We make arm prostheses and sell them through prosthetists. They need a powered hand that visitors can try on a counter, and that can then be fitted to a wearer's forearm.

Please design a right-hand, five-finger myoelectric bionic hand with its own table stand.

1. Volume is 150 sets a year. It is a premium product: function and finish come before price.
2. Adult size: 160 to 195 mm from wrist face to middle fingertip, palm at most 90 mm wide without the thumb. On its stand at most 420 mm high, on a base of at most 90 mm.
3. The hand weighs 500 g at most, and the whole set 1.4 kg.
4. Each finger adapts to the object by itself and shuts in 1.2 s.
5. It holds a key against the index finger's side, and a small object between the thumb and two fingertips. Loads: 0.5 kg in the palm, 0.45 kg at each fingertip, 1.1 kg at the thumb. A grip holds without power.
6. Wearers have one sound hand, which may set the posture between grips. The wrist turns, and stays where it is put.
7. It survives 300 N pushed across the knuckles. A finger knocked from behind gives way unharmed. Overloading a digit costs a cheap part, not a drive.
8. It fits our forearm tubes: 57 mm outside, 53 mm bore, four M4 screws at 90°, 7 mm below the end.
9. Forearm supply: 6.5 to 8.4 V, 7.4 V nominal, about 44 W at most. Two signals of 0 to 8.4 V mean open and close; on the stand, visitors give them by hand.
10. The stand runs 3 hours of demonstrations on a charge, from our 12 V adapter with its 5.5 × 2.1 mm plug.
11. Use is indoors, with dust and damp palms. No cables show.
12. A prosthetist can replace grip surfaces and a single finger's drive with hand tools.

## Design

**What the loads ask of a finger**

I start with the fingertip, because it sizes everything behind it. With knuckles about 100 mm above the wrist face, a long finger has 33 mm to its middle joint and 42 mm beyond. If the middle joint follows the knuckle, the pad of a straight finger moves about 97 mm per radian of knuckle. So 0.45 kg asks 4.4 N × 97 mm = 0.43 N m, plus what a return spring takes.

The thumb's pad moves 72 mm per radian, so 1.1 kg asks 0.78 N m. A 300 N push at the knuckles, about 112 mm above the middle of the wrist bearings, puts some 34 N m on them.

**Where five motors go**

One motor with a balance bar could share force between the fingers. With it stopped, though, a load on one finger could still push that finger open and its neighbour shut, so a grip without power would not be firm. So each finger gets its own motor.

A 12 × 10 mm gearmotor with encoder is 34.5 mm long, more than the 33 mm segment, so the four finger motors lie in the palm at a pitch of 20.5 mm. In line with their slightly fanned fingers they span about 68 mm of the roughly 76 mm inside the covers. That leaves no lane for a fifth, and the thumb carries its own motor.

A sixth motor could swing the thumb. It would add mass to a hand that is already heavy, and the wearer's other hand can do that job. Swing and wrist are therefore set by hand.

**Screw or worm**

A worm wheel at the knuckle has room for a radius of about 6 mm. A 60 N knock on a straight fingertip is 5.8 N m, or 970 N on a tooth or two. An M4 × 0.7 screw spreads that pull over the 13 turns of a 9.5 mm bronze nut. Its lead angle is 3.6°, below the friction angle of greased bronze on steel, so the grip holds without current or a brake.

I limit each motor to 1.2 A. Five of them draw at most 6 A at 7.4 V, the 44 W allowed. They are pulsed down to 6 V, so a full pack's 8.4 V does not raise this. At that limit I take 0.041 N m from the gearbox and 30% efficiency: 2π × 0.041 × 0.3 / 0.0007 = 110 N of pull.

The nut pulls a crank on the first segment through a link. The lever is 6.7 mm with the finger straight, 8.4 mm half shut and 4.6 mm shut. Straight, the rated load with the spring asks 68 N. Shut, it asks about 76 N, which is the worst place and still inside 110 N.

The stroke is 11.8 mm. At 1,000 rpm the nut moves 11.7 mm/s, so a free finger shuts in 1.0 s.

**Giving way, and breaking cheaply**

The drive link has a 12 mm slot, so it can only pull. A knock from behind folds the finger, and an extension spring brings it back. The same spring opens the finger, so the opening push is weak.

The link is half-hard brass with a waist of 1.4 × 1.5 mm. It parts near 880 N, or 880 × 6.7 / 97 = 61 N on a straight fingertip. The thrust bearing behind it is rated 1,590 N static and survives. A crossed spring-steel link bends the middle joint to about 99° as the knuckle reaches 90°.

**The thumb**

The thumb's screw lies beside its pivot and pulls on a fixed 11 mm crank through two waisted brass links. The lever is 14.4 mm open and 9.4 mm at full flexion, so the worst end has 110 × 9.4 = 1.03 N m against 0.78. Metal lands stop it at −15° and 45°.

The swing axis lies in the plane in which the thumb flexes, so a grip puts almost no moment on it. Disc springs give 0.4 N m of friction, and a ball in either of two notches, 73° apart, adds 0.3. Together they hold 0.7 N m / 38.5 mm = 18 N sideways on the pad at zero flexion.

**Wrist and palm**

A hollow 7075 stem turns in two 6804 bearings with their rows 12 mm apart, preloaded by a ring nut. Four sprung balls drop into a hardened ring with 18 holes, one every 20°. I estimate 1.3 N m of hold against 0.94 N m from the rated loads on straight fingers. Half shut, the fingertips stand some 52 mm out from the wrist's axis, and all the loads together ask about 1.7 N m. The O-ring's drag helps, but I can't count on it. Two pins stop the wrist at about ±172°, so the harness cannot wind up.

The chassis is a 3 mm web of 7075 with two ribs, 11 mm high, standing between the motors. A cover screw pierces one rib 17 mm above the wrist face. There the 300 N push gives 24,150 N mm × 8.7 mm / 2,230 mm⁴ = 94 MPa. Even trebled at the hole's edge, 282 MPa is far below the 500 MPa or so at which 7075-T6 yields.

**Making 150 sets**

At this volume moulds for the nylon pieces would not pay back. Covers, finger segments and thumb shell are sintered PA12, smoothed and lacquered. Their pivots are reamed afterwards in jigs, so each bore must be reachable in a straight line.

Frames, chassis, gearcase and thumb mount are milled 7075 with corners that a small cutter can reach. Lead screws, pivot pins and wrist pieces are turned. Links are laser-cut with reamed eyes. Grip pads, palm pad and thumb boot are compression-moulded NBR, bonded with an adhesive that lets them peel off. Motors, bearings, bushes, springs, buttons and battery are bought.

**Stand and wiring**

The stand is 57 × 2 mm tube, the same as the forearm's, so one wrist socket fits both. It holds a 7.4 V, 2.2 Ah pack, a charging board, open and close buttons and a power switch.

A six-core harness passes the 15 mm bore of the wrist and parts at one keyed plug. The thumb's lead crosses the flexion and swing axes themselves, so it bends there and keeps its length.

Ballast in the foot would steady the stand but make it heavier to carry, so I leave it out. The price is that 1.2 kg × 9.81 × 40 mm / 162 mm, about 3 N, at a button tips it when it stands loose. That is too little to rely on, and ballast up to the full 1.4 kg would only raise the 3 N to 3.4 N. So the foot has an M6 thread underneath, 12 mm deep, for a screw up through the counter, at the cost of a hole there. A hard push of 30 N at a button then pulls on that screw with 30 × 162 / 40 = 122 N, which is little for an M6. Its length depends on the counter, so it isn't among the pieces: it should reach 8 to 12 mm into the foot, with a washer under the counter.

**Order of assembly, and of repair**

Each thrust bearing's shaft ring is pressed onto the bare lead screw, so no press force passes the balls or the motor. Motor, plate and screw then enter the finger's frame as one cartridge, and the finished digit is pinned on. Four modules go onto the chassis with two screws each. Then come thumb mount, wrist socket, main board, palm cover, thumb and back cover.

Repair runs backwards. To reach one finger drive, the back cover, thumb, palm cover and main board come off first. Hand tools are enough, but it is a bench job, and so is changing a parted link.

**Check against the brief**

- Size: met. 177 mm to the fingertip (160 to 195 allowed), palm about 80 mm (90), 377 mm high (420), foot 80 mm (90).
- Hand mass: missed. Its pieces add up to about 620 g. The milled pieces must be thinned as far as their loads allow, which I have still to work out, but I don't expect that to find all 120 g. Would you accept a hand somewhat over 500 g?
- Set mass: met on estimate, at about 1.22 kg of the 1.4 kg allowed, with the hand as it stands.
- Fingers adapting one by one: met, each has its own drive.
- Shutting time: 1.0 s running free; to be tested under load.
- Fingertip 0.45 kg and thumb 1.1 kg: to be tested. On the assumed 30% efficiency the 1.2 A limit suffices at both ends of travel, but the shut end needs more than the motors' rated 0.8 A.
- 0.5 kg in the palm, and both grips: to be tested on real objects.
- Holding without power: met by the thread, whose 3.6° compares with a friction angle of about 6.6° at a coefficient of 0.1.
- Wrist staying put: not shown. Fully loaded, half-shut fingers outdo the balls by 0.4 N m, so it needs more or stiffer plungers, and then a test.
- 300 N across the knuckles: to be tested. The chassis has margin, but with rows 12 mm apart the upper wrist bearing sees 300 N × 118.5 / 12 = 3.0 kN, above its static rating of about 2.4 kN, and I can't count on the preload to spread the load. That is a static safety factor of 2.4 / 3.0 = 0.8, where about 0.5 is accepted for a ball bearing that seldom turns and needn't run quietly. The balls may still leave faint dents, so the wrist must be shown to turn freely after the push.
- Knocks and overload: to be tested. The thumb's shell leans on its motor's can, and the gearbox has no rating for that bending, so its maker must supply one. Nor can the thumb fold: a knock on its back squeezes its brass links, and what they bear is still to be worked out; if it is too little, the thumb needs slotted links and a return spring, as the fingers have. When a finger's link parts, the nylon at its knuckle reaches about 40 MPa, near yield; if it gives, the link's waist must be narrower.
- Forearm tube: met, with a 52.7 mm spigot for the 53 mm bore and four M4 threads at 90°, 7 mm below the tube's end. Supply and signals: to be tested with the finished boards.
- Three hours: to be tested. 16 Wh allows 5.4 W on average. The charging socket takes the adapter's plug.
- Dust and damp: to be tested. The drive links' slots and the thumb's root are open, and need rubber lips if dust or damp gets through.
- Cables: to be checked. A short length of the thumb's lead passes from palm to cowl, where it may show; the cowl's edge must then reach further over it.
- Repair with hand tools: met, slowly.
- Price: not costed.

The model that follows doesn't have the thinner pieces yet. Please don't let it go to visitors before its foot is screwed to the counter, or to wearers before the push across the knuckles is tested and the wrist holds its loads. The weight stays open until you answer.

design.py (build123d, millimetres) builds the pieces and their assembly, and ends with product, the parts list, where each made piece names the folder of its shop programs. Its other words: bodies: what moves as one, the first standing still; joins: how the copies of a body hold; joints: a tree, each at 0 in the pose drawn; stops: copies that meet at the end of a range; loops: pins that close a linkage; couples: gears, screws, belts and cables; followers: pushed along until they touch; springs: their two ends; cables: drawn only; order: each copy with the way it comes from, and how far; show: about six seconds of the product at work; yearly: how many are made in a year; spec: the ratings, loads, sizes and flows of such a product; drives: what moves each axis; tools: tool points with their payload. Part 1 of 4:

FILE: design.py
"""Five-finger myoelectric prosthetic hand, right, on its battery stand.

Four lead-screw modules in the palm close the fingers, and a crossed link bends each middle joint. The thumb carries a fifth
lead screw, whose nut pulls on a fixed crank. Waisted brass links are the overload fuses. Thumb swing and wrist are set by hand.
Hand pieces have their origin on the wrist's axis at the rim of the stand; finger pieces at their joint, with z along the
finger and y toward the palm; thumb pieces at their joint, with z along the motor and x toward the fingers.
"""

import functools
import math
from bisect import bisect
from itertools import accumulate

from build123d import *


# Threads and fits
PITCH = {1.6: 0.35, 2: 0.4, 2.5: 0.45, 3: 0.5, 4: 0.7, 5: 0.8}
CLEAR = {1.6: 1.8, 2: 2.3, 2.5: 2.9, 3: 3.4, 4: 4.5}
SINK = {2.5: 5.6, 3: 6.72}  # countersinks for ISO 10642 heads
DOWEL, NYLON_DOWEL, DOWEL_L, EYE_PLAY = 2, 2.5, 8, 0.05  # holes for ISO 8751 coiled pins in metal and in nylon, and what an eye has more than its pin
PIN_GRIP, PIN_CLOSED = 0.08, 0.02  # a free coiled pin is 0.13 or more over its hole; one that carries an eye or locates is drawn as its hole closes it
DOWEL_OUT = 3  # a locating pin stands so far out of the wrist plate
PIVOT, MIDDLE_PIVOT, PIVOT_PLAY, PIVOT_RIM, PIVOT_HEAD_H, PIVOT_TAP = 3, 4, 0.03, 1, 0.7, 5
PIVOT_SCREW = {PIVOT: (1.6, 4.5), MIDDLE_PIVOT: (2, 6)}  # thread and head
PIVOT_KEY, PIVOT_KEY_DEPTH, PIVOT_KEY_HOLE = 1.5, 1.4, 1.8  # for an ISO 2936 hexagon key
BEARING_PLAY, BEARING_PRESS, SEAT_PRESS = 0.02, 0.006, 0.01  # a thrust bearing slides into its bore; shafts are k5, and the wrist's bores M7
LEAD_IN = 0.3

# Stand
RIM = 200  # height of the wrist face
FOOT_D, FOOT_EDGE, FOOT_H = 80, 6, 18
FOOT_SPIGOT, FOOT_WELL_D, FOOT_FLOOR = 14, 42, 20
FOOT_SCREW_Z, FOOT_SCREW_ANGLES = 25, (45, 135)
COUNTER_SCREW_D, COUNTER_THREAD, COUNTER_HOLE = 6, 12, 15  # a screw up through the counter keeps the stand from tipping
TUBE_D, TUBE_WALL, SPIGOT_D, LIP = 57, 2, 52.7, 1
TUBE_R, TUBE_BORE_R = TUBE_D / 2, TUBE_D / 2 - TUBE_WALL
SPOT_R = TUBE_R - 0.6  # spot faces under screw heads and socket
WRIST_SCREW_Z, WRIST_SCREW_ANGLES = -8, (0, 90, 180, 270)
WRIST_THREAD_DEPTH = 7.5  # blind, so that the upper bearing's seat stays whole
JACK_Z, JACK_ANGLE, JACK_HOLE = 46, 270, 8.2  # for a 5.5 x 2.1 barrel socket, M8 x 1
BUTTON_HOLE, BUTTON_SEAT_R, COLLAR_D = 16.2, 29.8, 19.4  # for M16 x 1 push buttons
BUTTONS = {"open": (180, 162), "close": (0, 162), "power": (90, 150)}  # angle, height
BUTTON_SADDLE_D, BUTTON_NUT_R, JACK_SADDLE_D, JACK_NUT_R = 20.5, 23.3, 13, 24.5
BUTTON_DEPTH, BUTTON_TAB, BUTTON_TAB_X, BUTTON_TRAVEL, JACK_DEPTH = 16, 4, 3, 1.5, 13
PACK_W, PACK_T, PACK_H = 37.5, 19, 68  # two 18650 cells side by side
CARRIER_FLANGE, CARRIER_ROOF, PIN_ROOM = 3, 1.6, 3.2
CUSHION_T, PACK_Z = 5, 3.7  # the foam is squeezed 26%
CARRIER_H = PACK_Z + PACK_H + CARRIER_ROOF + PIN_ROOM
CARRIER_SCREWS = [(-8, 15), (8, -15)]
POWER_BOARD_D, POWER_BOARD_FLAT, POWER_BOARD_T = 48, -13.5, 1.6
POWER_BOARD_SCREWS = [(-17.5, -10), (17.5, -10), (0, 13.5)]
POWER_SOCKETS = {"battery": ("VH", -8, -7), "power": ("PH", -11, 16), "harness": ("XH", 1, 4), "charger": ("PH", 10, -9), "open": ("PH", 9, 15.5), "close": ("PH", 18, 3)}
UPRIGHT_SOCKET = {"VH": (7.9, 8.5, 14), "XH": (17.4, 5.8, 10), "PH": (5.9, 4.5, 8)}  # JST sizes, with the plug in
FIRST_PIN = {"VH": (-1.98, 0.55), "XH": (-6.25, 0.5), "PH": (-1, 0.55)}  # from the middle of a JST header

# Wrist
WRIST_BEARING = (20, 32, 7)  # 6804
WRIST_BEARING_TOP, WRIST_ROWS = -5.5, 12  # and the distance between the two rows of balls
WRIST_BEARING_Z = [WRIST_BEARING_TOP - WRIST_BEARING[2] - k * WRIST_ROWS for k in (0, 1)]
WRIST_GAP, SOCKET_BOTTOM = (WRIST_BEARING_TOP - WRIST_ROWS, WRIST_BEARING_Z[0]), WRIST_BEARING_Z[1]
SOCKET_TOP, SOCKET_FLOOR, SOCKET_BORE, SOCKET_SHOULDER, SOCKET_BOSS, SPIGOT_END = 2.5, -4.3, 50, 29.6, 38, -13
PLATE_TOP, PLATE_BOTTOM, PLATE_D = 4, -2, 49.7
STEM_BORE, STEM_SHOULDER, STEM_RELIEF, STEM_END, STEM_PITCH = 15, 22, 19.6, -29, 1
SEAL_ROOT, SEAL_CORD, SEAL_GROOVE = 47.5, 1.5, 2
STOP_R, STOP_ANGLE, STOP_PIN, STOP_SET = 21, 50, 3, 6
PLUNGER_D, PLUNGER_L, PLUNGER_COLLAR, PLUNGER_COLLAR_H, BALL_D, BALL_STROKE = 6, 7, 6.5, 1, 5, 1.6  # GN 614 size 6
PLUNGER_GRIP, PLUNGER_GAP = 0.04, 0.4  # its sleeve is over its hole, and its collar off the ball's track
INDEX_R, INDEX_ANGLES, INDEX_HOLES, INDEX_HOLE_D, INDEX_ROUND = 15.8, (30, 70, 110, 270), 18, 3, 1
INDEX_TOP, INDEX_T, INDEX_BORE, INDEX_D, INDEX_BOND, INDEX_NOTCH = -3.4, 2, 25, 38, 0.1, 3.2
INDEX_DROP = BALL_D / 2 + INDEX_ROUND - math.sqrt((BALL_D / 2 + INDEX_ROUND) ** 2 - (INDEX_HOLE_D / 2 + INDEX_ROUND) ** 2)  # a ball in a hole's rounded mouth
WRIST_PLUG, WRIST_PLUG_AT = (10, 7.4, 24), (-2, -8.2, 138)  # Micro-Fit 3.0 sizes, mated
WRIST_RANGE = round(180 - 2 * math.degrees(math.asin(STOP_PIN / 2 / STOP_R)), 1)

# Fingers: knuckle x, knuckle height, splay
FINGER_PITCH = 20.5
FINGERS = {"index": (-1.5 * FINGER_PITCH, 97.5, -2), "middle": (-0.5 * FINGER_PITCH, 102, 0), "ring": (0.5 * FINGER_PITCH, 97.5, 2.5), "little": (1.5 * FINGER_PITCH, 91.5, 4)}
PROXIMAL, DISTAL, LITTLE_PROXIMAL, LITTLE_DISTAL = 33, 42, 28, 36
FINGER_W, TONGUE_W, TONGUE_R, EAR_R, CHEEK_R, SIDE_PLAY = 13.6, 9, 6, 4.3, 6, 0.25
KNUCKLE_RANGE = 90
SLEEVE_SEAT, SLEEVE_BOND, SLEEVE_L = 7, 0.05, 2.5
ANCHOR, TIP_PIN, CRANK = (-2.5, 5.5), (4.7, 3), (6.8, 5)  # y, z of the link pins from their joints
LINK_T, LINK_W, LINK_EYE_R, LINK_SLOT, LINK_BOSS_R = 1.5, 2.6, 2.3, 2.2, 2.8
FOLD_SLOT_L, FOLD_SLOT_W, LINK_WAIST, WAIST_R = 12, 2.2, 1.4, 6
CUFF, CUFF_PROUD, CUFF_FLARE = 6.5, 0.45, 4.5  # the segment flares into a band below the middle joint
PAD_SEAT = [(20, -22.5), (5.2, -16.5), (7.2, -5.6), (4.4, -2.2), (4.4, 12), (20, 12)]  # y, z from the fingertip
PAD_MIDDLE, PULP, PULP_ANGLE = (8.6, -10), (7.8, -2.3), 45  # the pulp is the flat that meets the thumb's
TAIL_R, TAIL_ANGLE, TAIL_HOLE, TAIL_EYE_R = 5, 225, 1.5, 1.8  # the coupling link's arm for the return spring
SPRING_WIRE, SPRING_D, SPRING_LOOP, SPRING_SHANK = 0.6, 4.2, 2.8, 3  # mean diameters of coil and loops
SPRING_PIN, SPRING_WAY, SPRING_WAY_END, SPRING_ROOM_Y = (-7.2, -23), 5.4, 1.7, -10.2
SPRING_FLOORS = [(-4.1, -22.5), (-3.6, -10.3)]  # y and start of the spring's way, in the frame's spine and in its fork

# Finger drive, from the knuckle
FRAME_W, FRAME_Y, FRAME_FRONT, FORK_W, FORK_R, FORK_NECK, ANCHOR_R = 12, 9, 10, 8, 3.7, 1.4, 2.3
FRAME_TOP, FRAME_END, SPINE_Y, RAIL_Y = -10, -50.5, -3.3, 8.2
NUT_WINDOW, WINDOW_CORNER, ROD_SLOT = (-35.4, -13.5), 1.05, (2.9, -31.5)
THRUST_BEARING, THRUST_TOP, THRUST_SHOULDER = (6, 12, 4.5), -38, 5.5  # F6-12M
THRUST_BOTTOM = THRUST_TOP - THRUST_BEARING[2]
HUB_WINDOW, HUB_D, HUB_END, HUB_SCREW_Z, HUB_SEAT_L = 10.2, 8.5, -48.5, -45.5, 4
BUSH_D, BUSH_L = 4.5, 3
NUT_W, NUT_L, NUT_TOP, NUT_PIN, NUT_SLOT_Y, NUT_PLAY, NUT_CHAMFER = 8, 9.5, -13.8, (6.3, -17), 3, 0.05, 0.65
WASHER_D, WASHER_BORE, WASHER_PLAY = 5.7, 3.1, 0.15
SCREW_D = 4
FRAME_SCREWS = (-27.5, -33.5)
MOTOR_PLATE_T, MOTOR_PLATE_PIN_HOLE = 1.5, 7.1
MOTOR_PLATE_PINS = [(side * 3.7, side * 7) for side in (-1, 1)]
MOTOR_PLATE_SCREWS = [(-x, y) for x, y in MOTOR_PLATE_PINS]
MOTOR_FACE = FRAME_END - MOTOR_PLATE_T
MOTOR_W, MOTOR_T, MOTOR_GEARS, MOTOR_CAN, MOTOR_L, MOTOR_SCREW, MOTOR_SHAFT, MOTOR_SHAFT_L, MOTOR_BOSS = 12, 10, 9, 20, 34.5, 4.5, 3, 10, 4  # N30 face and shaft
ENCODER_AT, SHAFT_FLAT, SHAFT_ROOM, SET_SCREW_L = 30.5, 1, 0.8, 3

# Chassis and main board
CHASSIS_BACK, CHASSIS_FRONT, CHASSIS_LANDS = -12, -8.4, 58
CHASSIS_FOOT_X, CHASSIS_FOOT_Y, CHASSIS_FOOT_R, CHASSIS_FOOT_TOP, CHASSIS_TAP = 22, -22, 25.5, 13, 6.8
CHASSIS_SCREWS, CHASSIS_PINS = [(-16.5, -12), (-9, -13), (9, -13), (16.5, -12)], [(-7, -19), (7, -19)]
RIBS = [[(-19.8, PLATE_TOP, 1.5), (-19.7, 68, 2.3)], [(15.3, PLATE_TOP, 2.7), (19.3, 68, 2.3)]]  # x, z and half the width at each end; they stand between the motors
RIB_Y, RIB_SLOPE = 2, (40, 72)
SPRING_GROOVE_W, SPRING_GROOVE_Y, SPRING_GROOVE_Z = 4.4, -9.9, -21
COVER_SCREWS = [(-20, 75), (19.5, 75), (16.1, 17)]
BOARD_Y, BOARD_T, BOARD_BOTTOM, BOARD_TOP, BOARD_X, BOARD_TOP_X = -13.5, 1.2, 35, 70, 33.5, 25
BOARD_SCREWS = [(-26, 47), (26, 47), (-19.5, 66), (19.5, 66)]
BOARD_SOCKETS = {"index": -28.6, "thumb": -19.9, "reed": -12.9, "middle": -5.9, "harness": 6, "ring": 18.5, "little": 28.4}
FLAT_SOCKET = {"motor": (7.2, 1.8, 5.3), "reed": (4, 1.8, 5.3), "harness": (14, 2, 8)}  # Hirose DF52 and Pico-Lock sizes, with the plug in
SOCKET_SET, PLUG_OUT = 1, 2

# Palm: z, x0, x1, y0, y1, fullness behind and in front, widest line, tilt
COVER_WALL, PARTING_Y, SEAM = 1.8, 3, 0.15
PALM_ROWS = [
    (0.6, -29, 29, -28.6, 28.6, 2, 2, 0, 0),
    (5.5, -33.8, 33.8, -28.8, 28.2, 2.2, 2.1, 0, 0),
    (11, -37, 37, -28.4, 27, 2.6, 2.3, -1, 0),
    (20, -38.6, 38.6, -27.2, 24.5, 3.2, 2.8, -2, 0),
    (37, -39.5, 39.5, -25, 17.5, 3.8, 4.6, -3, 0),
    (48, -39.7, 39.7, -23.6, 13.4, 3.8, 7, -3, 0),
    (66, -39.7, 39.7, -21, 13, 3.8, 8, -3, 1),
    (77, -39.7, 39.7, -18.4, 13, 3.8, 8.5, -3, 4),
    (84, -39, 39, -14.8, 13, 4, 9.5, -2, 6),
    (88.5, -37, 37, -9.5, 12.2, 4, 9.5, -1, 6),
]
FAIRING_ROWS = [
    (-27, -4, 4, -11, 5, 2.4, 3, 0, 0),
    (-19, -8, 8, -14.6, 8, 2.6, 4, 0, 0),
    (-11, -9.4, 9.4, -15, 9, 2.6, 4, 0, 0),
    (-3, -9.5, 9.5, -14, 9, 2.6, 4, 0, 0),
    (2, -9.3, 9.3, -12.5, 9, 2.8, 4, 0, 0),
    (6.5, -8.8, 8.8, -10.8, 9, 3.2, 4, 0, 0),
]
FAIRING_TOP, FAIRING_SIDE, FAIRING_BLEND, FINGER_GATE = 6, 2, 2.4, 16.2
PALM_PAD_W, PALM_PAD_H, PALM_PAD_Z, PALM_PAD_Y, PALM_PAD_T, PALM_RIBS, PALM_RIB_PITCH = 46, 21, 60.5, 12.2, 1.6, 5, 3.8
SEAM_LIP, SEAM_LIP_T, SEAM_LIP_PLAY, SEAM_LIP_Z = 1.8, 1, 0.2, (9, 74)
SHELF_W = 22.2  # the palm cover steps down under each finger
BAY_Y, BAY_X, BAY_Z = 15, 4.2, 7  # the thumb's bay in the palm
COVER_SCREW_Y, POST_D, INSERT_D, INSERT_L = 4.2, 6, 3, 4

# Thumb
THUMB_ROOT, THUMB_LEAN = (-21.4, 28, 30.4), 26
THUMB_JOINT, THUMB_TIP_PIN = (-20.7, 56.5), (-4.4, 56.5)  # x, z along the thumb
THUMB_RANGE, SWING_RANGE = (-15, 45), 73
SPINDLE_X, SPINDLE_END, SPINDLE_NECK, SPINDLE_HUB_L = -16.2, -15.8, 5, 3  # the thumb's lead screw
THUMB_WASHER, SPINDLE_PLAY, LEDGE_T, LEDGE_X = (5.1, 7.5, 1), 0.1, 1.5, -14.8  # the washer lies on a ledge in the gearcase
THUMB_CRANK_R, THUMB_CRANK_ANGLE, CRANK_W, CRANK_NOSE_R, BRACKET_PIN, BRACKET_PIN_R = 11, 150, 6, 1.8, 3, 6
TRUNNION_D, TRUNNION_L, TRUNNION_X = 3, 1.2, 1  # on crank and nut; the nut's stand ahead of the screw
SIDE_LINK_L, SIDE_LINK_T, SIDE_LINK_EYE_R, SIDE_LINK_WAIST = 11.5, 1, 2.5, 1.1
THUMB_NUT_Z, THUMB_NUT_FRONT, WING_X, WING_Y = (-2.8, 3.2), 3.2, (-5.4, -2.8), 6.8  # from the screw's axis at the trunnions' height
CHANNEL_Y, CHANNEL_TOP, CHANNEL_CORNER, GEARCASE_TAPER = 4.3, 11.3, 1.6, (2, 5)
GEARCASE_W, GEARCASE_HALF, GEARCASE_Z, GEARCASE_GAP, GEARCASE_EAR = 18, 8, (-16, 13.6), (-6.1, 4.9), 4.2
GEARCASE_BACK, GEARCASE_FRONT = SPINDLE_X - GEARCASE_HALF, SPINDLE_X + GEARCASE_HALF
STOP_LAND = (4, 8)  # the bracket meets the gearcase's front between these distances from the pivot
FLANGE_T, FLANGE_PILOT, FLANGE_SCREWS = 2.5, 0.8, [(x, y) for x in (-5.8, 5.8) for y in (-7, 7)]
THUMB_MOTOR_Z = GEARCASE_Z[1] + FLANGE_T
THUMB_BEARING_Z = GEARCASE_Z[1] - FLANGE_PILOT - THRUST_BEARING[2]
SPINDLE_HUB_Z, SPINDLE_SCREW_Z = THUMB_BEARING_Z - SPINDLE_HUB_L, THUMB_BEARING_Z - SPINDLE_HUB_L / 2
LEDGE_Z = SPINDLE_HUB_Z - SPINDLE_PLAY - THUMB_WASHER[2]
THUMB_ANCHOR_R, THUMB_ANCHOR_ANGLE, THUMB_LINK_Y = 4, 165, 3.95
SHELL_SCREW_Y, SHELL_SCREW_Z, SHELL_BACK, SHELL_FRONT, SHELL_HALF, SKIRT_Z, HOOD_Z = 6.4, 6, -25.8, -6.7, 10.7, (-4, 21.5), 12.5
LEAD_GROOVE_W, LEAD_GROOVE_Y = 2, 6.9
ENCODER_PLAY, ENCODER_RELIEF_L = 0.6, 3  # round the thumb motor's encoder board
THUMB_ROWS = [
    (19.5, -23.6, -8.9, -10.5, 10.5, 5, 5, 0, 0),
    (22.5, -23.6, -8.9, -10.4, 10.4, 5, 5, 0, 0),
    (30.5, -24.1, -8.7, -8.8, 8.8, 3.4, 3.4, 0, 0),
    (43.5, -23.9, -8.7, -8.2, 8.2, 3, 3, 0, 0),
    (50.5, -24.1, -8.7, -7.9, 7.9, 4, 4, 0, 0),
    (55.5, -26.2, -8.7, -7.2, 7.2, 6, 6, 0, 0),
    (61.5, -26.2, -8.7, -7.2, 7.2, 6, 6, 0, 0),
]
THUMB_TIP_ROWS = [  # upright, from the tip joint; its breadth spans two fingertips
    (2, -1, 17, -7.2, 7.2, 4, 4, 0, 0),
    (9, 0, 17.6, -8, 8, 4, 4, 0, 0),
    (18, 3, 16.6, -9.8, 9.8, 3, 3, 0, 0),
    (27, 5.6, 15.8, -10.5, 10.5, 3, 3, 0, 0),
    (30.5, 6.4, 15.1, -10, 10, 3, 3, 0, 0),
    (32.5, 8.1, 13.3, -8.8, 8.8, 3, 3, 0, 0),
    (33.4, 9.9, 11.5, -7, 7, 3, 3, 0, 0),
]
THUMB_PAD_SEAT = [(28, 10), (14.4, 14), (13.4, 27.6), (9, 30.4), (9, 44), (28, 44)]
THUMB_PAD_MIDDLE, THUMB_PULP, THUMB_PULP_ANGLE = (16.3, 21.5), (12.4, 31), 57
BOOT_WALL = 1.6
BOOT_ROWS = [  # along the thumb; the steps in x0 are the folds
    (-18, -29.7, -1.7, -8.2, 8.2, 3, 3, 0, 0),
    (-15.5, -32.1, 0.3, -10.6, 10.6, 3, 3, 0, 0),
    (-10.5, -34.1, 2.3, -12, 12, 3, 3, 0, 0),
    (-2.5, -35.7, 4.3, -12.5, 12.5, 3.2, 3.2, 0, 0),
    (5.5, -33.1, 2.3, -12.3, 12.3, 3.2, 3.2, 0, 0),
    (13.5, -35.5, 4.3, -12.6, 12.6, 3.2, 3.2, 0, 0),
    (21.5, -30.7, 0.3, -12.4, 12.4, 3.8, 3.8, 0, 0),
    (26.5, -28.3, -2.7, -12.3, 12.3, 4.2, 4.2, 0, 0),
    (31.1, -25.7, -5.7, -10.9, 10.9, 3.8, 3.8, 0, -4),
]

# Thumb swing
COWL_WALL, COWL_EDGE, CAM_FLAT, COWL_SCREW_X, COWL_SEAT = 1.6, -6.5, 8, 3.8, 1.4
COWL_ROWS = [  # from the bracket's underside
    (-18.3, -22, 3.4, -7.4, 7.4, 2.4, 2.4, 0, 0),
    (-14.5, -23, 7.4, -10.4, 10.4, 2.4, 2.4, 0, 0),
    (-8, -25, 11.4, -13, 13, 2.4, 2.4, 0, 0),
    (1, -27, 12.8, -14, 14, 2.6, 2.6, 0, 0),
    (8, -27, 12.8, -14, 14, 2.6, 2.6, 0, 0),
    (17, -24, 10.6, -12.4, 12.4, 2.4, 2.4, 0, 0),
    (22.8, -22, 7.4, -9.4, 9.4, 2.4, 2.4, 0, 0),
]
SWING_ARM, THUMB_LEAD_Z = 11.4, 19.7
SWING_AT = (THUMB_ROOT[0] + SWING_ARM, THUMB_ROOT[1], 26)
SWING_WASHER = (6.1, 12, 1)
MOUNT_W, MOUNT_BACK_Y, MOUNT_LUG_Z, MOUNT_TOP = 12, 7.5, 12, 37.2
MOUNT_FOOT, MOUNT_HEEL_X, MOUNT_FOOT_TOP = (-18, -9, -5, 12.6), -21, 11
MOUNT_SCREWS, MOUNT_PINS = [(-15.2, 2.2), (-12, 9.7)], [(-13, -2.6), (-17.5, 10)]
MOUNT_SEAT = SWING_AT[2] - SWING_WASHER[2]
BOLT_D, BOLT_L, BOLT_SOCKET, LOCK_SCREW_Z, LOCK_SCREW_L = 6, 20, 6.5, 22, 3  # the shoulder slides in its socket and does not bottom
BARREL_R, CAM_R, CAM_H = 6, 11, 5
NOTCH_R, NOTCH_DEPTH, SWING_STOP_R, SWING_SLOT = 2.55, 1.05, 7.6, 2.4
SPRING_SEAT, SPRING_SEAT_D, DISC_SPRINGS, DISC_SPRING_FITTED = 9.8, 13.2, 4, 0.85
MOUNT_FACE_Y = SWING_AT[1] - CAM_R - PLUNGER_GAP - PLUNGER_COLLAR_H
PLUNGER_Z, SENSOR_Z, SENSOR_D, SENSOR_L = SWING_AT[2] + CAM_H / 2, 34.3, 3, 9
MAGNET_R, MAGNET_ANGLE, MAGNET_D, MAGNET_H = 8.2, 14, 4, 3

# Catalogue parts
DISC_SPRING_OD = 12.5  # outside
DISC_SPRING_ID = 6.2  # inside
DISC_SPRING_T = 0.7  # thickness
DISC_SPRING_L0 = 1  # height, unloaded
DISC_SPRING_H0 = 0.3  # height of the cone, travel to flat
SHIM_RING_D = 6  # inside diameter, the shaft's nominal size
SHIM_RING_OUTER = 12  # outside diameter
SHIM_RING_T = 0.5  # thickness
RING_NUT_D = 20  # thread diameter, major
RING_NUT_OD = 27  # outside diameter
RING_NUT_H = 3.5  # height
RING_NUT_N = 4  # slots
RING_NUT_SLOT = 3  # width of a slot
RING_NUT_DEPTH = 1.5  # depth of a slot
PANEL_PUSH_BUTTON_BARREL = 16  # barrel thread, major diameter
PANEL_PUSH_BUTTON_HEAD = 18  # head diameter
PANEL_PUSH_BUTTON_HEAD_H = 2  # head height
PANEL_PUSH_BUTTON_BUTTON = 12  # button diameter
PANEL_PUSH_BUTTON_RAISE = 0.3  # how far the button stands above the head
PANEL_PUSH_BUTTON_TRAVEL = 2.5  # button travel
PANEL_PUSH_BUTTON_THREAD_L = 15  # threaded length behind the panel's front
PANEL_PUSH_BUTTON_DEPTH = 26  # depth behind the panel's front, without the tabs
PANEL_PUSH_BUTTON_TABS = [[-4.0, 0], [0, 0], [4.0, 0]]  # tabs' places, x and y
PANEL_PUSH_BUTTON_TAB_L = 7  # tab length
PANEL_PUSH_BUTTON_RING = []  # diameter of the light ring, on lit sizes

CUT, KEEP = Mode.SUBTRACT, Mode.INTERSECT
FAR = 60  # past the outside of any piece of the hand


# Outlines and features

def polar(r, angle, z=None):
    x, y = r * math.cos(math.radians(angle)), r * math.sin(math.radians(angle))
    return (x, y) if z is None else (x, y, z)


def corners(*points):
    """An outline through corners (u, v) or (u, v, radius)."""
    runs = []
    for before, here, after in zip(points[-1:] + points[:-1], points, points[1:] + points[:1]):
        p = Vector(here[:2])
        if len(here) == 2:
            runs.append([p])
            continue
        a, b = (Vector(before[:2]) - p).normalized(), (Vector(after[:2]) - p).normalized()
        half, r = math.acos(a.dot(b)) / 2, here[2]
        runs.append([p + a * (r / math.tan(half)), p + (a + b).normalized() * (r / math.sin(half) - r), p + b * (r / math.tan(half))])
    return closed(runs)


def belt(*circles):
    """An outline wrapped anticlockwise round circles (u, v, radius); a negative radius is a hollow, 0 a corner."""
    normals = []
    for a, b in zip(circles, circles[1:] + circles[:1]):
        way = math.degrees(math.atan2(b[1] - a[1], b[0] - a[0]))
        normals.append(way - math.degrees(math.acos((a[2] - b[2]) / math.dist(a[:2], b[:2]))))
    runs = []
    for (u, v, r), start, end in zip(circles, normals[-1:] + normals[:-1], normals):
        turn = (end - start) % 360 - (360 if r < 0 else 0)
        runs.append([Vector(u, v) + Vector(polar(r, start + turn * k)) for k in ((0, 0.5, 1) if r else (0,))])
    return closed(runs)


def closed(runs):
    edges = []
    for run, following in zip(runs, runs[1:] + runs[:1]):
        if len(run) == 3:
            edges.append(Edge.make_three_point_arc(*run))
        if (following[0] - run[-1]).length > 1e-6:
            edges.append(Edge.make_line(run[-1], following[0]))
    return Face(Wire(edges))


def oblong(u0, u1, v0, v1, radius=0):
    return corners(*[(u, v, radius) if radius else (u, v) for u, v in ((u0, v0), (u1, v0), (u1, v1), (u0, v1))])


def disc(radius, u=0, v=0):
    return Face(Wire([Edge.make_circle(radius, Plane((u, v, 0)))]))


def prism(outline, axis, start, end):
    """The outline, drawn in (y, z), (x, z) or (x, y), extruded along "x", "y" or "z"."""
    plane, way = {"x": (Plane.YZ, 1), "y": (Plane.XZ, -1), "z": (Plane.XY, 1)}[axis]
    return Solid.extrude(plane.offset(way * start).location * outline, plane.z_dir * way * (end - start))


def pad(outline, axis, start, end, mode=Mode.ADD, at=Location()):
    add(at * prism(outline, axis, start, end), mode=mode)


def pocket(outline, axis, start=-FAR, end=FAR, at=Location()):
    pad(outline, axis, start, end, CUT, at)


def turned(*profile, mode=Mode.ADD, at=Location()):
    """A profile of corners (radius, z) or (radius, z, fillet), revolved about z."""
    add(at * Solid.revolve(Plane.XZ.location * corners(*profile), 360, Axis.Z), mode=mode)


def facing(point, way):
    return Plane(point, z_dir=way).location


def hole(d, start, end, mouth=0, at=Location()):
    """A hole between two points; mouth is the diameter of a 90 degree countersink at its start."""
    run = Vector(end) - Vector(start)
    entry = [(mouth / 2, 0), (d / 2, (mouth - d) / 2)] if mouth else [(d / 2, 0)]
    turned((0, 0), *entry, (d / 2, run.length), (0, run.length), mode=CUT, at=at * facing(start, run))


def radial(angle, r, z):
    """On the tube: z points outward and y up."""
    return Plane(polar(r, angle, z), x_dir=polar(1, angle + 90, 0), z_dir=polar(1, angle, 0)).location


# Sculpted bodies

def section(z, x0, x1, y0, y1, n_back, n_front, mid, tilt, count=40):
    """A closed curve across z. Fullness 2 is an ellipse, 6 nearly square."""
    fine = []
    for k in range(721):
        c, s = polar(1, 90 + k / 2)
        n, high = (n_front, y1 - mid) if s > 0 else (n_back, y0 - mid)
        fine.append(Vector((x0 + x1) / 2 + (x1 - x0) / 2 * math.copysign(abs(round(c, 9)) ** (2 / n), c), mid + high * abs(s) ** (2 / n)))
    run = [0, *accumulate((b - a).length for a, b in zip(fine, fine[1:]))]
    spots = [(bisect(run, s := run[-1] * k / count) - 1, s) for k in range(count)]
    points = [fine[i] + (fine[i + 1] - fine[i]) * ((s - run[i]) / (run[i + 1] - run[i])) for i, s in spots]
    slope = math.tan(math.radians(tilt))
    return Wire([Edge.make_spline([Vector(p.X, p.Y, z - slope * p.X) for p in points], periodic=True, parameters=list(range(count + 1)))])


def even(rows, count):
    """Rows at even steps, on curves that pass through the given ones without overshoot."""
    steps = [math.hypot(b[0] - a[0], max(abs(v - u) for u, v in zip(a[1:5], b[1:5]))) for a, b in zip(rows, rows[1:])]
    rates = [[(v - u) / h for u, v in zip(a, b)] for a, b, h in zip(rows, rows[1:], steps)]
    slopes = [rates[0], *([2 * p * q / (p + q) if p * q > 0 else 0 for p, q in zip(a, b)] for a, b in zip(rates, rates[1:])), rates[-1]]
    for i in range(count):
        s, k = i * sum(steps) / (count - 1), 0
        while k < len(steps) - 1 and s > steps[k]:
            s, k = s - steps[k], k + 1
        t, h = s / steps[k], steps[k]
        yield [(1 + 2 * t) * (1 - t) ** 2 * a + t * (1 - t) ** 2 * h * p + t * t * (3 - 2 * t) * b + t * t * (t - 1) * h * q for a, b, p, q in zip(rows[k], rows[k + 1], slopes[k], slopes[k + 1])]


def body(rows, count=22, points=28):
    return Solid.make_loft([section(*row, points) for row in even(rows, count)])


def inside(rows, wall):
    """The rows of the room behind a wall."""
    out = []
    for k, row in enumerate(rows):
        a, b = rows[max(k - 1, 0)], rows[min(k + 1, len(rows) - 1)]
        out.append((row[0], *(row[i] + wall * math.hypot(1, (b[i] - a[i]) / (b[0] - a[0])) * (1 if i % 2 else -1) for i in range(1, 5)), *row[5:]))
    return out


def domed(rows, top, drift=0):
    """The rows with a rounded end that rises to top and drifts in y."""
    z, x0, x1, y0, y1, n_back, n_front, mid, tilt = rows[-1]
    x, cap = (x0 + x1) / 2, []
    for angle in (20, 40, 55, 70, 82):
        f, rise = polar(1, angle)
        y = mid + drift * rise
        cap.append((z + (top - z) * rise, x + (x0 - x) * f, x + (x1 - x) * f, y + (y0 - mid) * f, y + (y1 - mid) * f, n_back, n_front, y, tilt))
    return rows + cap


def limb(z, half, y0, y1, n):
    return (z, -half, half, y0, y1, n, n, (y0 + y1) / 2, 0)


# Places in the hand

KNUCKLES = {name: Pos(x, 0, z) * Rot(0, splay, 0) for name, (x, z, splay) in FINGERS.items()}
LENGTHS = {name: (LITTLE_PROXIMAL, LITTLE_DISTAL) if name == "little" else (PROXIMAL, DISTAL) for name in FINGERS}
THUMB_ANCHOR = polar(THUMB_ANCHOR_R, THUMB_ANCHOR_ANGLE)
BRACKET_PIVOT = (-SWING_ARM, THUMB_ROOT[2] - SWING_AT[2])
BRACKET_ANCHOR = tuple(a + b for a, b in zip(BRACKET_PIVOT, polar(THUMB_ANCHOR_R, THUMB_ANCHOR_ANGLE + THUMB_LEAN)))
CRANK_PINS = [polar(side * BRACKET_PIN_R, 90 - THUMB_LEAN) for side in (-1, 1)]
CRANK_TRUNNION = polar(THUMB_CRANK_R, THUMB_CRANK_ANGLE)
NUT_TRUNNION = (SPINDLE_X + TRUNNION_X, CRANK_TRUNNION[1] - math.sqrt(SIDE_LINK_L ** 2 - (SPINDLE_X + TRUNNION_X - CRANK_TRUNNION[0]) ** 2))
SIDE_LINK_Y = [side * (CRANK_W + TRUNNION_L) / 2 for side in (-1, 1)]
BRACKET_PINS = [(BRACKET_PIVOT[0], BRACKET_PIVOT[1] + side * BRACKET_PIN_R) for side in (-1, 1)]
INDEX_PLACES = [polar(INDEX_R, INDEX_ANGLES[0] + k * 360 / INDEX_HOLES, INDEX_TOP) for k in range(INDEX_HOLES)]
TAIL = tuple(a + b for a, b in zip(ANCHOR, polar(TAIL_R, TAIL_ANGLE)))
SPRING_SAG = (SPRING_LOOP - SPRING_WIRE - DOWEL - PIN_CLOSED) / 2  # the lower loop hangs so far off its pin's axis
SPRING_L = math.dist(SPRING_PIN, TAIL) - SPRING_SAG - 0.15  # from that loop's middle to the wire in the tail's eye
PALM_PAD_AT = Plane((0, PALM_PAD_Y, PALM_PAD_Z), x_dir=(-1, 0, 0), z_dir=(0, 1, 0)).location


def beyond(point, angle):
    """An outline of what lies past a point, on the side that the angle points to."""
    return Pos(*point) * Rot(0, 0, angle) * oblong(0, 20, -20, 20)


def pack_outline(gap=0):
    return belt(*[(side * (PACK_W - PACK_T) / 2, 0, PACK_T / 2 + gap) for side in (-1, 1)])


def can_outline(gap=0):
    """The motor's can: round, with two flats."""
    r, flat = MOTOR_W / 2 + gap, MOTOR_T / 2 + gap
    x = math.sqrt(r * r - flat * flat)
    return closed([[Vector(side * x, -side * flat), Vector(side * r, 0), Vector(side * x, side * flat)] for side in (1, -1)])


# Stand

def make_foot():
    top, r = FOOT_H + FOOT_SPIGOT, SPIGOT_D / 2
    with BuildPart() as foot:
        turned((0, 0), (FOOT_D / 2 - 0.5, 0), (FOOT_D / 2, 0.5), (FOOT_D / 2, FOOT_EDGE + 2, 5), (FOOT_D / 2 - 5.5, FOOT_H - 2.5, 18), (TUBE_R + 0.3, FOOT_H), (r, FOOT_H),
               (r, top - 1), (r - 1, top), (FOOT_WELL_D / 2 + 0.5, top), (FOOT_WELL_D / 2, top - 0.5), (FOOT_WELL_D / 2, FOOT_FLOOR), (0, FOOT_FLOOR))
        for angle in FOOT_SCREW_ANGLES:
            hole(4, polar(TUBE_R, angle, FOOT_SCREW_Z), polar(FOOT_WELL_D / 2 - 1, angle, FOOT_SCREW_Z))
        for x, y in CARRIER_SCREWS:
            hole(3, (x, y, FOOT_FLOOR), (x, y, FOOT_FLOOR - 6.5))
        hole(COUNTER_SCREW_D, (0, 0, 0), (0, 0, COUNTER_HOLE))
    return foot.part


def tube_holes():
    """Angle, height, diameter and spot face of each hole in the tube."""
    return [*((a, RIM + WRIST_SCREW_Z, CLEAR[4], 8) for a in WRIST_SCREW_ANGLES), *((a, FOOT_SCREW_Z, CLEAR[4], 0) for a in FOOT_SCREW_ANGLES),
            (JACK_ANGLE, JACK_Z, JACK_HOLE, 10.4), *((a, z, BUTTON_HOLE, 0) for a, z in BUTTONS.values())]


def make_stand_tube():
    with BuildPart() as tube:
        with BuildSketch(Plane.XY.offset(FOOT_H)):
            Circle(TUBE_R)
            Circle(TUBE_BORE_R, mode=CUT)
        extrude(amount=RIM - LIP - FOOT_H)
        for angle, z, d, spot in tube_holes():
            pocket(disc(d / 2), "z", -6, 2, radial(angle, SPOT_R, z))
            if spot:
                pocket(disc(spot / 2), "z", 0, 2, radial(angle, SPOT_R, z))
    return tube.part


def make_button_collar():
    """A saddle that gives the bezel a flat seat on the round tube."""
    with BuildPart() as collar:
        turned((BUTTON_HOLE / 2 + 0.1, -5), (COLLAR_D / 2, -5), (COLLAR_D / 2, 0, 0.5), (BUTTON_HOLE / 2 + 0.1, 0))
        pocket(disc(TUBE_R, 0, -BUTTON_SEAT_R), "y")
    return collar.part


def make_button_saddle(bore=BUTTON_HOLE, outside=BUTTON_SADDLE_D, seat=BUTTON_NUT_R):
    """Gives a panel nut a flat seat inside the tube."""
    with BuildPart() as saddle:
        with BuildSketch():
            Circle(outside / 2)
            Circle(bore / 2 + 0.1, mode=CUT)
        extrude(amount=TUBE_R - seat)
        pad(disc(TUBE_BORE_R, 0, -seat), "y", -FAR, FAR, KEEP)
    return saddle.part


def make_socket_saddle():
    return make_button_saddle(JACK_HOLE, JACK_SADDLE_D, JACK_NUT_R)


def make_battery_carrier():
    """A hood over the pack, whose roof keeps the cells from the power board's pins."""
    roof = CARRIER_H - PIN_ROOM
    with BuildPart() as carrier:
        turned((0, 0), (FOOT_WELL_D / 2 - 0.7, 0), (FOOT_WELL_D / 2 - 0.3, 0.4), (FOOT_WELL_D / 2 - 0.3, CARRIER_FLANGE), (0, CARRIER_FLANGE))
        pad(pack_outline(1.9), "z", CARRIER_FLANGE, roof)
        for x, y in POWER_BOARD_SCREWS:
            turned((0, -16), (3.2, -12), (3.2, -1), (2.5, 0), (0, 0), at=Pos(x, y, CARRIER_H))
            pad(belt((x, y, 1.5), (0.8 * x, 0.7 * y, 2.5)), "z", CARRIER_H - 16, roof)
            hole(INSERT_D, (x, y, CARRIER_H), (x, y, CARRIER_H - INSERT_L - 2))
        pocket(pack_outline(0.5), "z", 0, roof - CARRIER_ROOF)
        pocket(oblong(-7, 7, 14, 52, 5), "y")
        pocket(oblong(-7, -1, -1, 30), "y", -FAR, 0)  # the pack's leads slide up this slot
        for x, y in CARRIER_SCREWS:
            hole(CLEAR[3], (x, y, 0), (x, y, CARRIER_FLANGE))
    return carrier.part


def make_battery_cushion():
    with BuildPart() as cushion:
        with BuildSketch():
            SlotOverall(PACK_W - 3, PACK_T - 3)
        extrude(amount=CUSHION_T)
    return cushion.part


def make_power_board():
    with BuildPart() as board:
        with BuildSketch():
            Circle(POWER_BOARD_D / 2)
            with Locations((0, POWER_BOARD_FLAT)):
                Rectangle(FAR, FAR, align=(Align.CENTER, Align.MAX), mode=CUT)
            with Locations(*POWER_BOARD_SCREWS):
                Circle(1.1, mode=CUT)
            with Locations(*[(x + side * FIRST_PIN[kind][0], y + FIRST_PIN[kind][1]) for kind, x, y in POWER_SOCKETS.values() if kind == "VH" for side in (-1, 1)]):
                Circle(0.85, mode=CUT)
        extrude(amount=POWER_BOARD_T)
    return board.part


# Wrist

def make_wrist_socket():
    """A shoulder between the two bearings spaces them, and takes a push or a pull along the hand."""
    r, seat, bore, boss, (low, high), recess = SPIGOT_D / 2, (WRIST_BEARING[1] - SEAT_PRESS) / 2, SOCKET_BORE / 2, SOCKET_BOSS / 2, WRIST_GAP, INDEX_TOP - INDEX_T
    with BuildPart() as socket:
        turned((seat + LEAD_IN, SOCKET_BOTTOM), (boss - 0.5, SOCKET_BOTTOM), (boss, SOCKET_BOTTOM + 0.5), (boss, SPIGOT_END, 1), (r - 1, SPIGOT_END), (r, SPIGOT_END + 1),
               (r, -LIP), (TUBE_R, -LIP), (TUBE_R, -LEAD_IN), (TUBE_R - LEAD_IN, 0), (r, 0), (r, SOCKET_TOP), (bore + 0.4, SOCKET_TOP), (bore, SOCKET_TOP - 1),
               (bore, SOCKET_FLOOR), (STOP_R + INDEX_BOND / 2, SOCKET_FLOOR), (STOP_R + INDEX_BOND / 2, recess), (seat + LEAD_IN, recess), (seat, recess - LEAD_IN),
               (seat, high), (SOCKET_SHOULDER / 2, high), (SOCKET_SHOULDER / 2, low), (seat, low), (seat, SOCKET_BOTTOM + LEAD_IN))
        for angle in WRIST_SCREW_ANGLES:
            hole(4, polar(TUBE_R, angle, WRIST_SCREW_Z), polar(r - WRIST_THREAD_DEPTH, angle, WRIST_SCREW_Z))
        hole(STOP_PIN, polar(STOP_R, STOP_ANGLE + 180, SOCKET_FLOOR), polar(STOP_R, STOP_ANGLE + 180, SOCKET_BOTTOM))
    return socket.part


def index_ring_profile(stock=0):
    """stock: what each face has before it is ground."""
    top, bottom = INDEX_TOP + stock, INDEX_TOP - INDEX_T - stock
    return [(INDEX_BORE / 2, bottom), (STOP_R, bottom), (STOP_R, SOCKET_FLOOR), (INDEX_D / 2, SOCKET_FLOOR, 0.5), (INDEX_D / 2, top), (INDEX_BORE / 2, top)]


def make_index_ring():
    """The hardened track of the wrist's balls; a notch in its rim keys it to the socket's stop pin."""
    r, mouth = INDEX_HOLE_D / 2, INDEX_HOLE_D / 2 + INDEX_ROUND + 0.1
    with BuildPart() as ring:
        turned(*index_ring_profile())
        for place in INDEX_PLACES:
            turned((0, -INDEX_T), (r, -INDEX_T), (r, 0, INDEX_ROUND), (mouth, 0), (mouth, 1), (0, 1), mode=CUT, at=Pos(place))
        pocket(disc(INDEX_NOTCH / 2, *polar(STOP_R, STOP_ANGLE + 180)), "z")
    return ring.part


def make_wrist_plate():
    """The upper bearing is pressed on its stem; the lower one slides, so that the ring nut takes out the play."""
    r, stem, seat, groove, (low, high) = PLATE_D / 2, WRIST_BEARING[0] / 2, (WRIST_BEARING[0] + BEARING_PRESS) / 2, SEAL_GROOVE / 2, WRIST_GAP
    with BuildPart() as plate:
        turned((STEM_BORE / 2 + 0.4, STEM_END), (stem - 0.5, STEM_END), (stem, STEM_END + 0.5), (stem, low), (STEM_RELIEF / 2, low), (STEM_RELIEF / 2, high), (seat, high),
               (seat, WRIST_BEARING_TOP), (STEM_SHOULDER / 2, WRIST_BEARING_TOP), (STEM_SHOULDER / 2, PLATE_BOTTOM), (r, PLATE_BOTTOM),
               (r, -groove), (SEAL_ROOT / 2, -groove), (SEAL_ROOT / 2, groove), (r, groove), (r, PLATE_TOP),
               (STEM_BORE / 2 + 0.4, PLATE_TOP), (STEM_BORE / 2, PLATE_TOP - 0.4), (STEM_BORE / 2, STEM_END + 0.4))
        for x, y in CHASSIS_SCREWS + MOUNT_SCREWS:
            hole(CLEAR[3], (x, y, PLATE_BOTTOM), (x, y, PLATE_TOP), SINK[3])
        hole(STOP_PIN, polar(STOP_R, STOP_ANGLE, PLATE_BOTTOM), polar(STOP_R, STOP_ANGLE, PLATE_TOP))
        for angle in INDEX_ANGLES:
            hole(PLUNGER_D, polar(INDEX_R, angle, PLATE_BOTTOM), polar(INDEX_R, angle, PLATE_TOP))
        for x, y in CHASSIS_PINS + MOUNT_PINS:
            hole(DOWEL, (x, y, PLATE_TOP), (x, y, PLATE_BOTTOM))
    return plate.part


# Palm

def frame_screws():
    """x, z of the screws that hold the finger frames to the chassis."""
    return [(p.X, p.Z) for knuckle in KNUCKLES.values() for z in FRAME_SCREWS for p in [(knuckle * Pos(0, 0, z)).position]]


def locating_holes(pins):
    for x, y in pins:
        hole(DOWEL + 2 * EYE_PLAY, (x, y, PLATE_TOP), (x, y, PLATE_TOP + DOWEL_OUT + 1), DOWEL + 2 * LEAD_IN)


def make_chassis():
    """A web that carries the finger frames; two deep ribs take the palm's bending down to the wrist plate."""
    foot, (crest, end) = CHASSIS_FOOT_X, RIB_SLOPE
    outline = corners((-foot, PLATE_TOP), (foot, PLATE_TOP), (foot, 29, 5), (33, 42, 5), (33, 73, 3), (21, 79, 4), (-10, 83.5, 6), (-33.6, 78, 3.5), (-33.6, 42, 5), (-foot, 29, 5))
    rib_side = prism(corners((-FRAME_Y, PLATE_TOP), (RIB_Y, PLATE_TOP), (RIB_Y, crest), (CHASSIS_FRONT, end), (-FRAME_Y, end)), "x", -FAR, FAR)
    with BuildPart() as chassis:
        pad(outline, "y", CHASSIS_BACK, CHASSIS_FRONT)
        add(prism(oblong(-foot, foot, CHASSIS_FOOT_Y, CHASSIS_BACK), "z", PLATE_TOP, CHASSIS_FOOT_TOP) & prism(disc(CHASSIS_FOOT_R), "z", 0, FAR))
        for knuckle in KNUCKLES.values():  # a seat locates each finger frame, and a groove in it clears the return spring
            pocket(oblong(-FRAME_W / 2 - 0.05, FRAME_W / 2 + 0.05, FRAME_END, 0), "y", -FRAME_Y, 0, knuckle)
            pocket(belt((0, SPRING_GROOVE_Z, SPRING_GROOVE_W / 2), (0, 0, SPRING_GROOVE_W / 2)), "y", SPRING_GROOVE_Y, 0, knuckle)
        pocket(oblong(-FAR, FAR, 0, CHASSIS_LANDS), "y", -FRAME_Y, 0)
        for rib in RIBS:
            add(prism(belt(*rib), "y", -FRAME_Y, RIB_Y) & rib_side)
        for x, z in BOARD_SCREWS:
            pad(disc(2.4, x, z), "y", BOARD_Y, CHASSIS_BACK)
            hole(2, (x, BOARD_Y, z), (x, RIB_Y, z))
        pocket(oblong(-12.5, 10.5, CHASSIS_FOOT_TOP, 31, 3.5), "y")  # way for harness and motor leads
        pocket(oblong(-13, 11, 37, 52, 3.5), "y")
        for x, z in frame_screws():
            hole(CLEAR[2.5], (x, CHASSIS_BACK, z), (x, CHASSIS_FRONT, z), SINK[2.5])
        for x, z in COVER_SCREWS:
            hole(2.4, (x, CHASSIS_BACK, z), (x, RIB_Y, z))
        for x, y in CHASSIS_SCREWS:
            hole(3, (x, y, PLATE_TOP), (x, y, PLATE_TOP + CHASSIS_TAP))
        locating_holes(CHASSIS_PINS)
    return chassis.part


def make_main_board():
    shoulder = BOARD_BOTTOM + 16
    outline = corners((-BOARD_X, BOARD_BOTTOM, 1), (BOARD_X, BOARD_BOTTOM, 1), (BOARD_X, shoulder, 3), (BOARD_TOP_X, BOARD_TOP, 3), (-BOARD_TOP_X, BOARD_TOP, 3), (-BOARD_X, shoulder, 3))
    with BuildPart() as board:
        pad(outline, "z", 0, BOARD_T)
        for screw in BOARD_SCREWS:
            pocket(disc(1.1, *screw), "z")
    return board.part


@functools.cache
def palm_skin():
    return body(PALM_ROWS, 30, 48)


@functools.cache
def palm_room(wall=COVER_WALL):
    rows = inside(PALM_ROWS, wall)
    return body([(0, *rows[0][1:]), *rows[1:-1], (rows[-1][0] - wall, *rows[-1][1:])], 26, 48)

def make_back_cover():
    gate = FINGER_GATE / 2
    crown = corners((-FAR, -FAR), (FAR, -FAR), (FAR, FAIRING_SIDE - 3), (PARTING_Y + 1, FAIRING_SIDE - 3), (-2, FAIRING_TOP + 2), (-FAR, FAIRING_TOP + 2))
    arch = corners((-12, -FAR), (12, -FAR), (12, FAIRING_SIDE - 1.5), (0, FAIRING_TOP + 1.9, 12), (-12, FAIRING_SIDE - 1.5))
    fairing = body(FAIRING_ROWS, 14) & (prism(crown, "x", -FAR, FAR) & prism(arch, "y", -FAR, FAR))
    sweep = ANCHOR[0] - TAIL_R - TAIL_EYE_R - 0.35
    spring_room = corners((SPRING_ROOM_Y, SPRING_PIN[1]), (0, SPRING_PIN[1]), (0, 10), (sweep, 10), (sweep, 4), (SPRING_ROOM_Y, 2))
    with BuildPart() as cover:
        add(palm_skin())
        for knuckle in KNUCKLES.values():
            add(knuckle * fairing)
        pocket(oblong(-FAR, FAR, PARTING_Y - SEAM, FAR), "z", -1, 2 * FAR)
        roots = new_edges(palm_skin(), *(knuckle * fairing for knuckle in KNUCKLES.values()), combined=cover.part)
        fillet([edge for edge in roots if edge.center().Y < -FRAME_Y], FAIRING_BLEND)
        add(palm_room(), mode=CUT)
        for knuckle in KNUCKLES.values():
            pocket(oblong(-gate, gate, -8.4, FAR, 4), "z", -16, 10, knuckle)
            pocket(oblong(-FRAME_W / 2 - 0.5, FRAME_W / 2 + 0.5, -FRAME_Y - 0.5, FAR, 0.6), "z", -30, FRAME_TOP + 2.5, knuckle)
            pocket(spring_room, "x", -SPRING_WAY / 2, SPRING_WAY / 2, knuckle)
        pocket(disc(SPIGOT_D / 2 + 0.5), "z", -1, PLATE_TOP)
        for x, z in COVER_SCREWS:
            add(prism(disc(POST_D / 2 + 0.2, x, z), "y", -FAR, CHASSIS_BACK) & palm_room(COVER_WALL / 2))
            hole(INSERT_D, (x, CHASSIS_BACK, z), (x, CHASSIS_BACK - INSERT_L - 0.6, z))
    return cover.part


def thumb_bay(grow=0):
    """Its floor falls away at the side, under the boot of the open thumb."""
    floor, wall = BAY_Z - grow, BAY_X + grow
    return prism(corners((-FAR, floor - 4), (-26.5, floor - 4), (-19.5, floor), (wall, floor, 5 + grow), (wall, FAR), (-FAR, FAR)), "y", BAY_Y - grow, FAR)


def seam_lip():
    """Stands behind the seam on each side, and centres the back cover."""
    edge = PARTING_Y + SEAM
    with BuildPart() as lip:
        add(prism(oblong(-FAR, FAR, edge, edge + SEAM_LIP), "z", *SEAM_LIP_Z) & palm_room(COVER_WALL / 2))
        add(prism(oblong(-FAR, FAR, edge - SEAM_LIP, edge), "z", *SEAM_LIP_Z) & palm_room(COVER_WALL + SEAM_LIP_PLAY))
        add(palm_room(COVER_WALL + SEAM_LIP_PLAY + SEAM_LIP_T), mode=CUT)
    return lip.part


def make_palm_cover():
    step, passage, shelf = SHELF_W / 2, FRAME_W / 2 + 0.4, FRAME_TOP - 0.5
    mount, port = (SWING_AT[0] - MOUNT_W / 2 - 0.5, SWING_AT[0] + MOUNT_W / 2 + 0.5), SWING_AT[2] + THUMB_LEAD_Z
    with BuildPart() as room:
        add(palm_room())
        add(thumb_bay(COVER_WALL), mode=CUT)
        pocket(oblong(-PALM_PAD_W / 2 - 2, PALM_PAD_W / 2 + 2, -PALM_PAD_H / 2 - 2, PALM_PAD_H / 2 + 2, 6), "z", -COVER_WALL, 9, PALM_PAD_AT)
        for knuckle in KNUCKLES.values():
            pocket(oblong(-step - COVER_WALL, step + COVER_WALL, -FAR, FAR), "z", shelf - COVER_WALL, 10, knuckle)
    with BuildPart() as cover:
        add(palm_skin())
        add(room.part, mode=CUT)
        pocket(oblong(-FAR, FAR, -FAR, PARTING_Y + SEAM), "z", -1, 2 * FAR)
        add(seam_lip())
        add(thumb_bay(), mode=CUT)
        for knuckle in KNUCKLES.values():
            pocket(oblong(-step, step, -FAR, FAR), "z", shelf, 10, knuckle)
            pocket(oblong(-passage, passage, -FAR, FRAME_FRONT + 0.3, 0.5), "z", MOTOR_FACE - 1, 0, knuckle)
        pocket(disc(SPIGOT_D / 2 + 0.5), "z", -1, PLATE_TOP)
        pocket(oblong(-PALM_PAD_W / 2 - 0.3, PALM_PAD_W / 2 + 0.3, -PALM_PAD_H / 2 - 0.3, PALM_PAD_H / 2 + 0.3, 4.3), "z", 0, 9, PALM_PAD_AT)
        pocket(oblong(*mount, MOUNT_LUG_Z - 0.5, MOUNT_TOP + 0.5, 0.6), "y", 0, FAR)
        pocket(oblong(*mount, port - 2.2, port + 2.2, 1.5), "y", 0, FAR)  # passes the thumb's plug
        for x, z in COVER_SCREWS:  # the lowest post stands on a rib
            add(prism(disc(POST_D / 2, x, z), "y", RIB_Y if z < RIB_SLOPE[0] else CHASSIS_FRONT, FAR) & palm_room(COVER_WALL / 2))
            hole(2.4, (x, CHASSIS_FRONT, z), (x, COVER_SCREW_Y, z))
            hole(4.2, (x, COVER_SCREW_Y, z), (x, FAR, z))
    return cover.part


def make_palm_pad():
    with BuildPart() as grip:
        with BuildSketch():
            RectangleRounded(PALM_PAD_W, PALM_PAD_H, 4)
        extrude(amount=PALM_PAD_T)
        with BuildSketch(Plane.XY.offset(PALM_PAD_T)):
            with GridLocations(0, PALM_RIB_PITCH, 1, PALM_RIBS):
                SlotOverall(PALM_PAD_W - 5, 2.6)
        extrude(amount=0.8, taper=30)
    return grip.part


# Finger drive

def make_knuckle_frame():
    fork = belt((-FRAME_Y, FRAME_TOP, 0), (FORK_NECK, FRAME_TOP, 0), (FORK_NECK + 2.2, -5.2, -2.2), (0, 0, FORK_R), (*ANCHOR, ANCHOR_R), (-9.8, -5.9, -4))
    seat = THRUST_BEARING[1] + BEARING_PLAY
    with BuildPart() as frame:
        pad(oblong(-FRAME_Y, FRAME_FRONT, FRAME_END, FRAME_TOP), "x", -FRAME_W / 2, FRAME_W / 2)
        pad(fork, "x", -FORK_W / 2, FORK_W / 2)
        pocket(oblong(SPINE_Y, RAIL_Y, *NUT_WINDOW, WINDOW_CORNER), "x")
        pocket(belt((0, ROD_SLOT[1], LINK_SLOT / 2), (0, FRAME_TOP + 2, LINK_SLOT / 2)), "y", ROD_SLOT[0], FAR)
        pocket(belt((0, -2.4, LINK_SLOT / 2), (0, 12, LINK_SLOT / 2)), "y")
        for floor, start in SPRING_FLOORS:  # way of the return spring
            pocket(belt((0, start, SPRING_WAY / 2), (0, SPRING_WAY_END, SPRING_WAY / 2)), "y", -FAR, floor)
        pocket(disc(DOWEL / 2, *SPRING_PIN), "x")
        pocket(oblong(-HUB_WINDOW / 2, HUB_WINDOW / 2, -FAR, THRUST_TOP), "x")
        hole(BUSH_D, (FORK_W / 2, 0, 0), (-FORK_W / 2, 0, 0))
        hole(DOWEL, (FORK_W / 2, *ANCHOR), (-FORK_W / 2, *ANCHOR))
        hole(seat, (0, 0, FRAME_END), (0, 0, THRUST_TOP), seat + 2 * LEAD_IN)
        hole(THRUST_SHOULDER, (0, 0, THRUST_TOP), (0, 0, NUT_WINDOW[1]))
        hole(BUSH_D, (0, 0, NUT_WINDOW[1]), (0, 0, NUT_WINDOW[1] + BUSH_L))
        turned((0, 0), (THRUST_SHOULDER / 2, 0), (0, 0.3 * THRUST_SHOULDER), mode=CUT, at=Pos(0, 0, NUT_WINDOW[1]))  # a drill's point leads the bush in
        for x, y in MOTOR_PLATE_SCREWS:
            hole(2, (x, y, FRAME_END), (x, y, FRAME_END + 4.5))
        for x, y in MOTOR_PLATE_PINS:
            hole(DOWEL, (x, y, FRAME_END), (x, y, FRAME_END + MOTOR_PLATE_PIN_HOLE))
        for z in FRAME_SCREWS:
            hole(2.5, (0, -FRAME_Y, z), (0, 0, z))
    return frame.part


def make_motor_plate():
    with BuildPart() as plate:
        with BuildSketch():
            RectangleRounded(FRAME_W + 1.4, 2 * FRAME_Y - 0.2, 1.5)
            Circle(MOTOR_BOSS / 2 + 0.1, mode=CUT)
            with GridLocations(2 * MOTOR_SCREW, 0, 2, 1):
                Circle(CLEAR[1.6] / 2, mode=CUT)
            with Locations(*MOTOR_PLATE_SCREWS):
                Circle(CLEAR[2] / 2, mode=CUT)
            with Locations(*MOTOR_PLATE_PINS):
                Circle((DOWEL + EYE_PLAY) / 2, mode=CUT)
        extrude(amount=MOTOR_PLATE_T)
    return plate.part


def make_lead_screw():
    r, pilot, tip = SCREW_D / 2, (PIVOT - PIVOT_PLAY) / 2, NUT_WINDOW[1] + BUSH_L - 0.4
    seat, step = (THRUST_BEARING[0] + BEARING_PRESS) / 2, THRUST_BOTTOM + HUB_SEAT_L
    with BuildPart() as screw:
        turned((0, HUB_END), (HUB_D / 2, HUB_END), (HUB_D / 2, THRUST_BOTTOM - LEAD_IN), (HUB_D / 2 - LEAD_IN, THRUST_BOTTOM), (seat, THRUST_BOTTOM),
               (seat, step - LEAD_IN), (seat - LEAD_IN, step), (r, step), (r, NUT_TOP - 0.5), (pilot, NUT_TOP), (pilot, tip - LEAD_IN), (pilot - LEAD_IN, tip), (0, tip))
        hole(MOTOR_SHAFT, (0, 0, HUB_END), (0, 0, MOTOR_FACE + MOTOR_SHAFT_L + SHAFT_ROOM), MOTOR_SHAFT + 2 * LEAD_IN)
        hole(2, (HUB_D / 2, 0, HUB_SCREW_Z), (0, 0, HUB_SCREW_Z))
    return screw.part


def make_thrust_washer():
    """Takes the screw's thrust to the motor plate, past the gearmotor, when the nut runs to its open end."""
    with BuildPart() as washer:
        with BuildSketch():
            Circle(WASHER_D / 2)
            Circle(WASHER_BORE / 2, mode=CUT)
        extrude(amount=HUB_END - FRAME_END - WASHER_PLAY)
    return washer.part
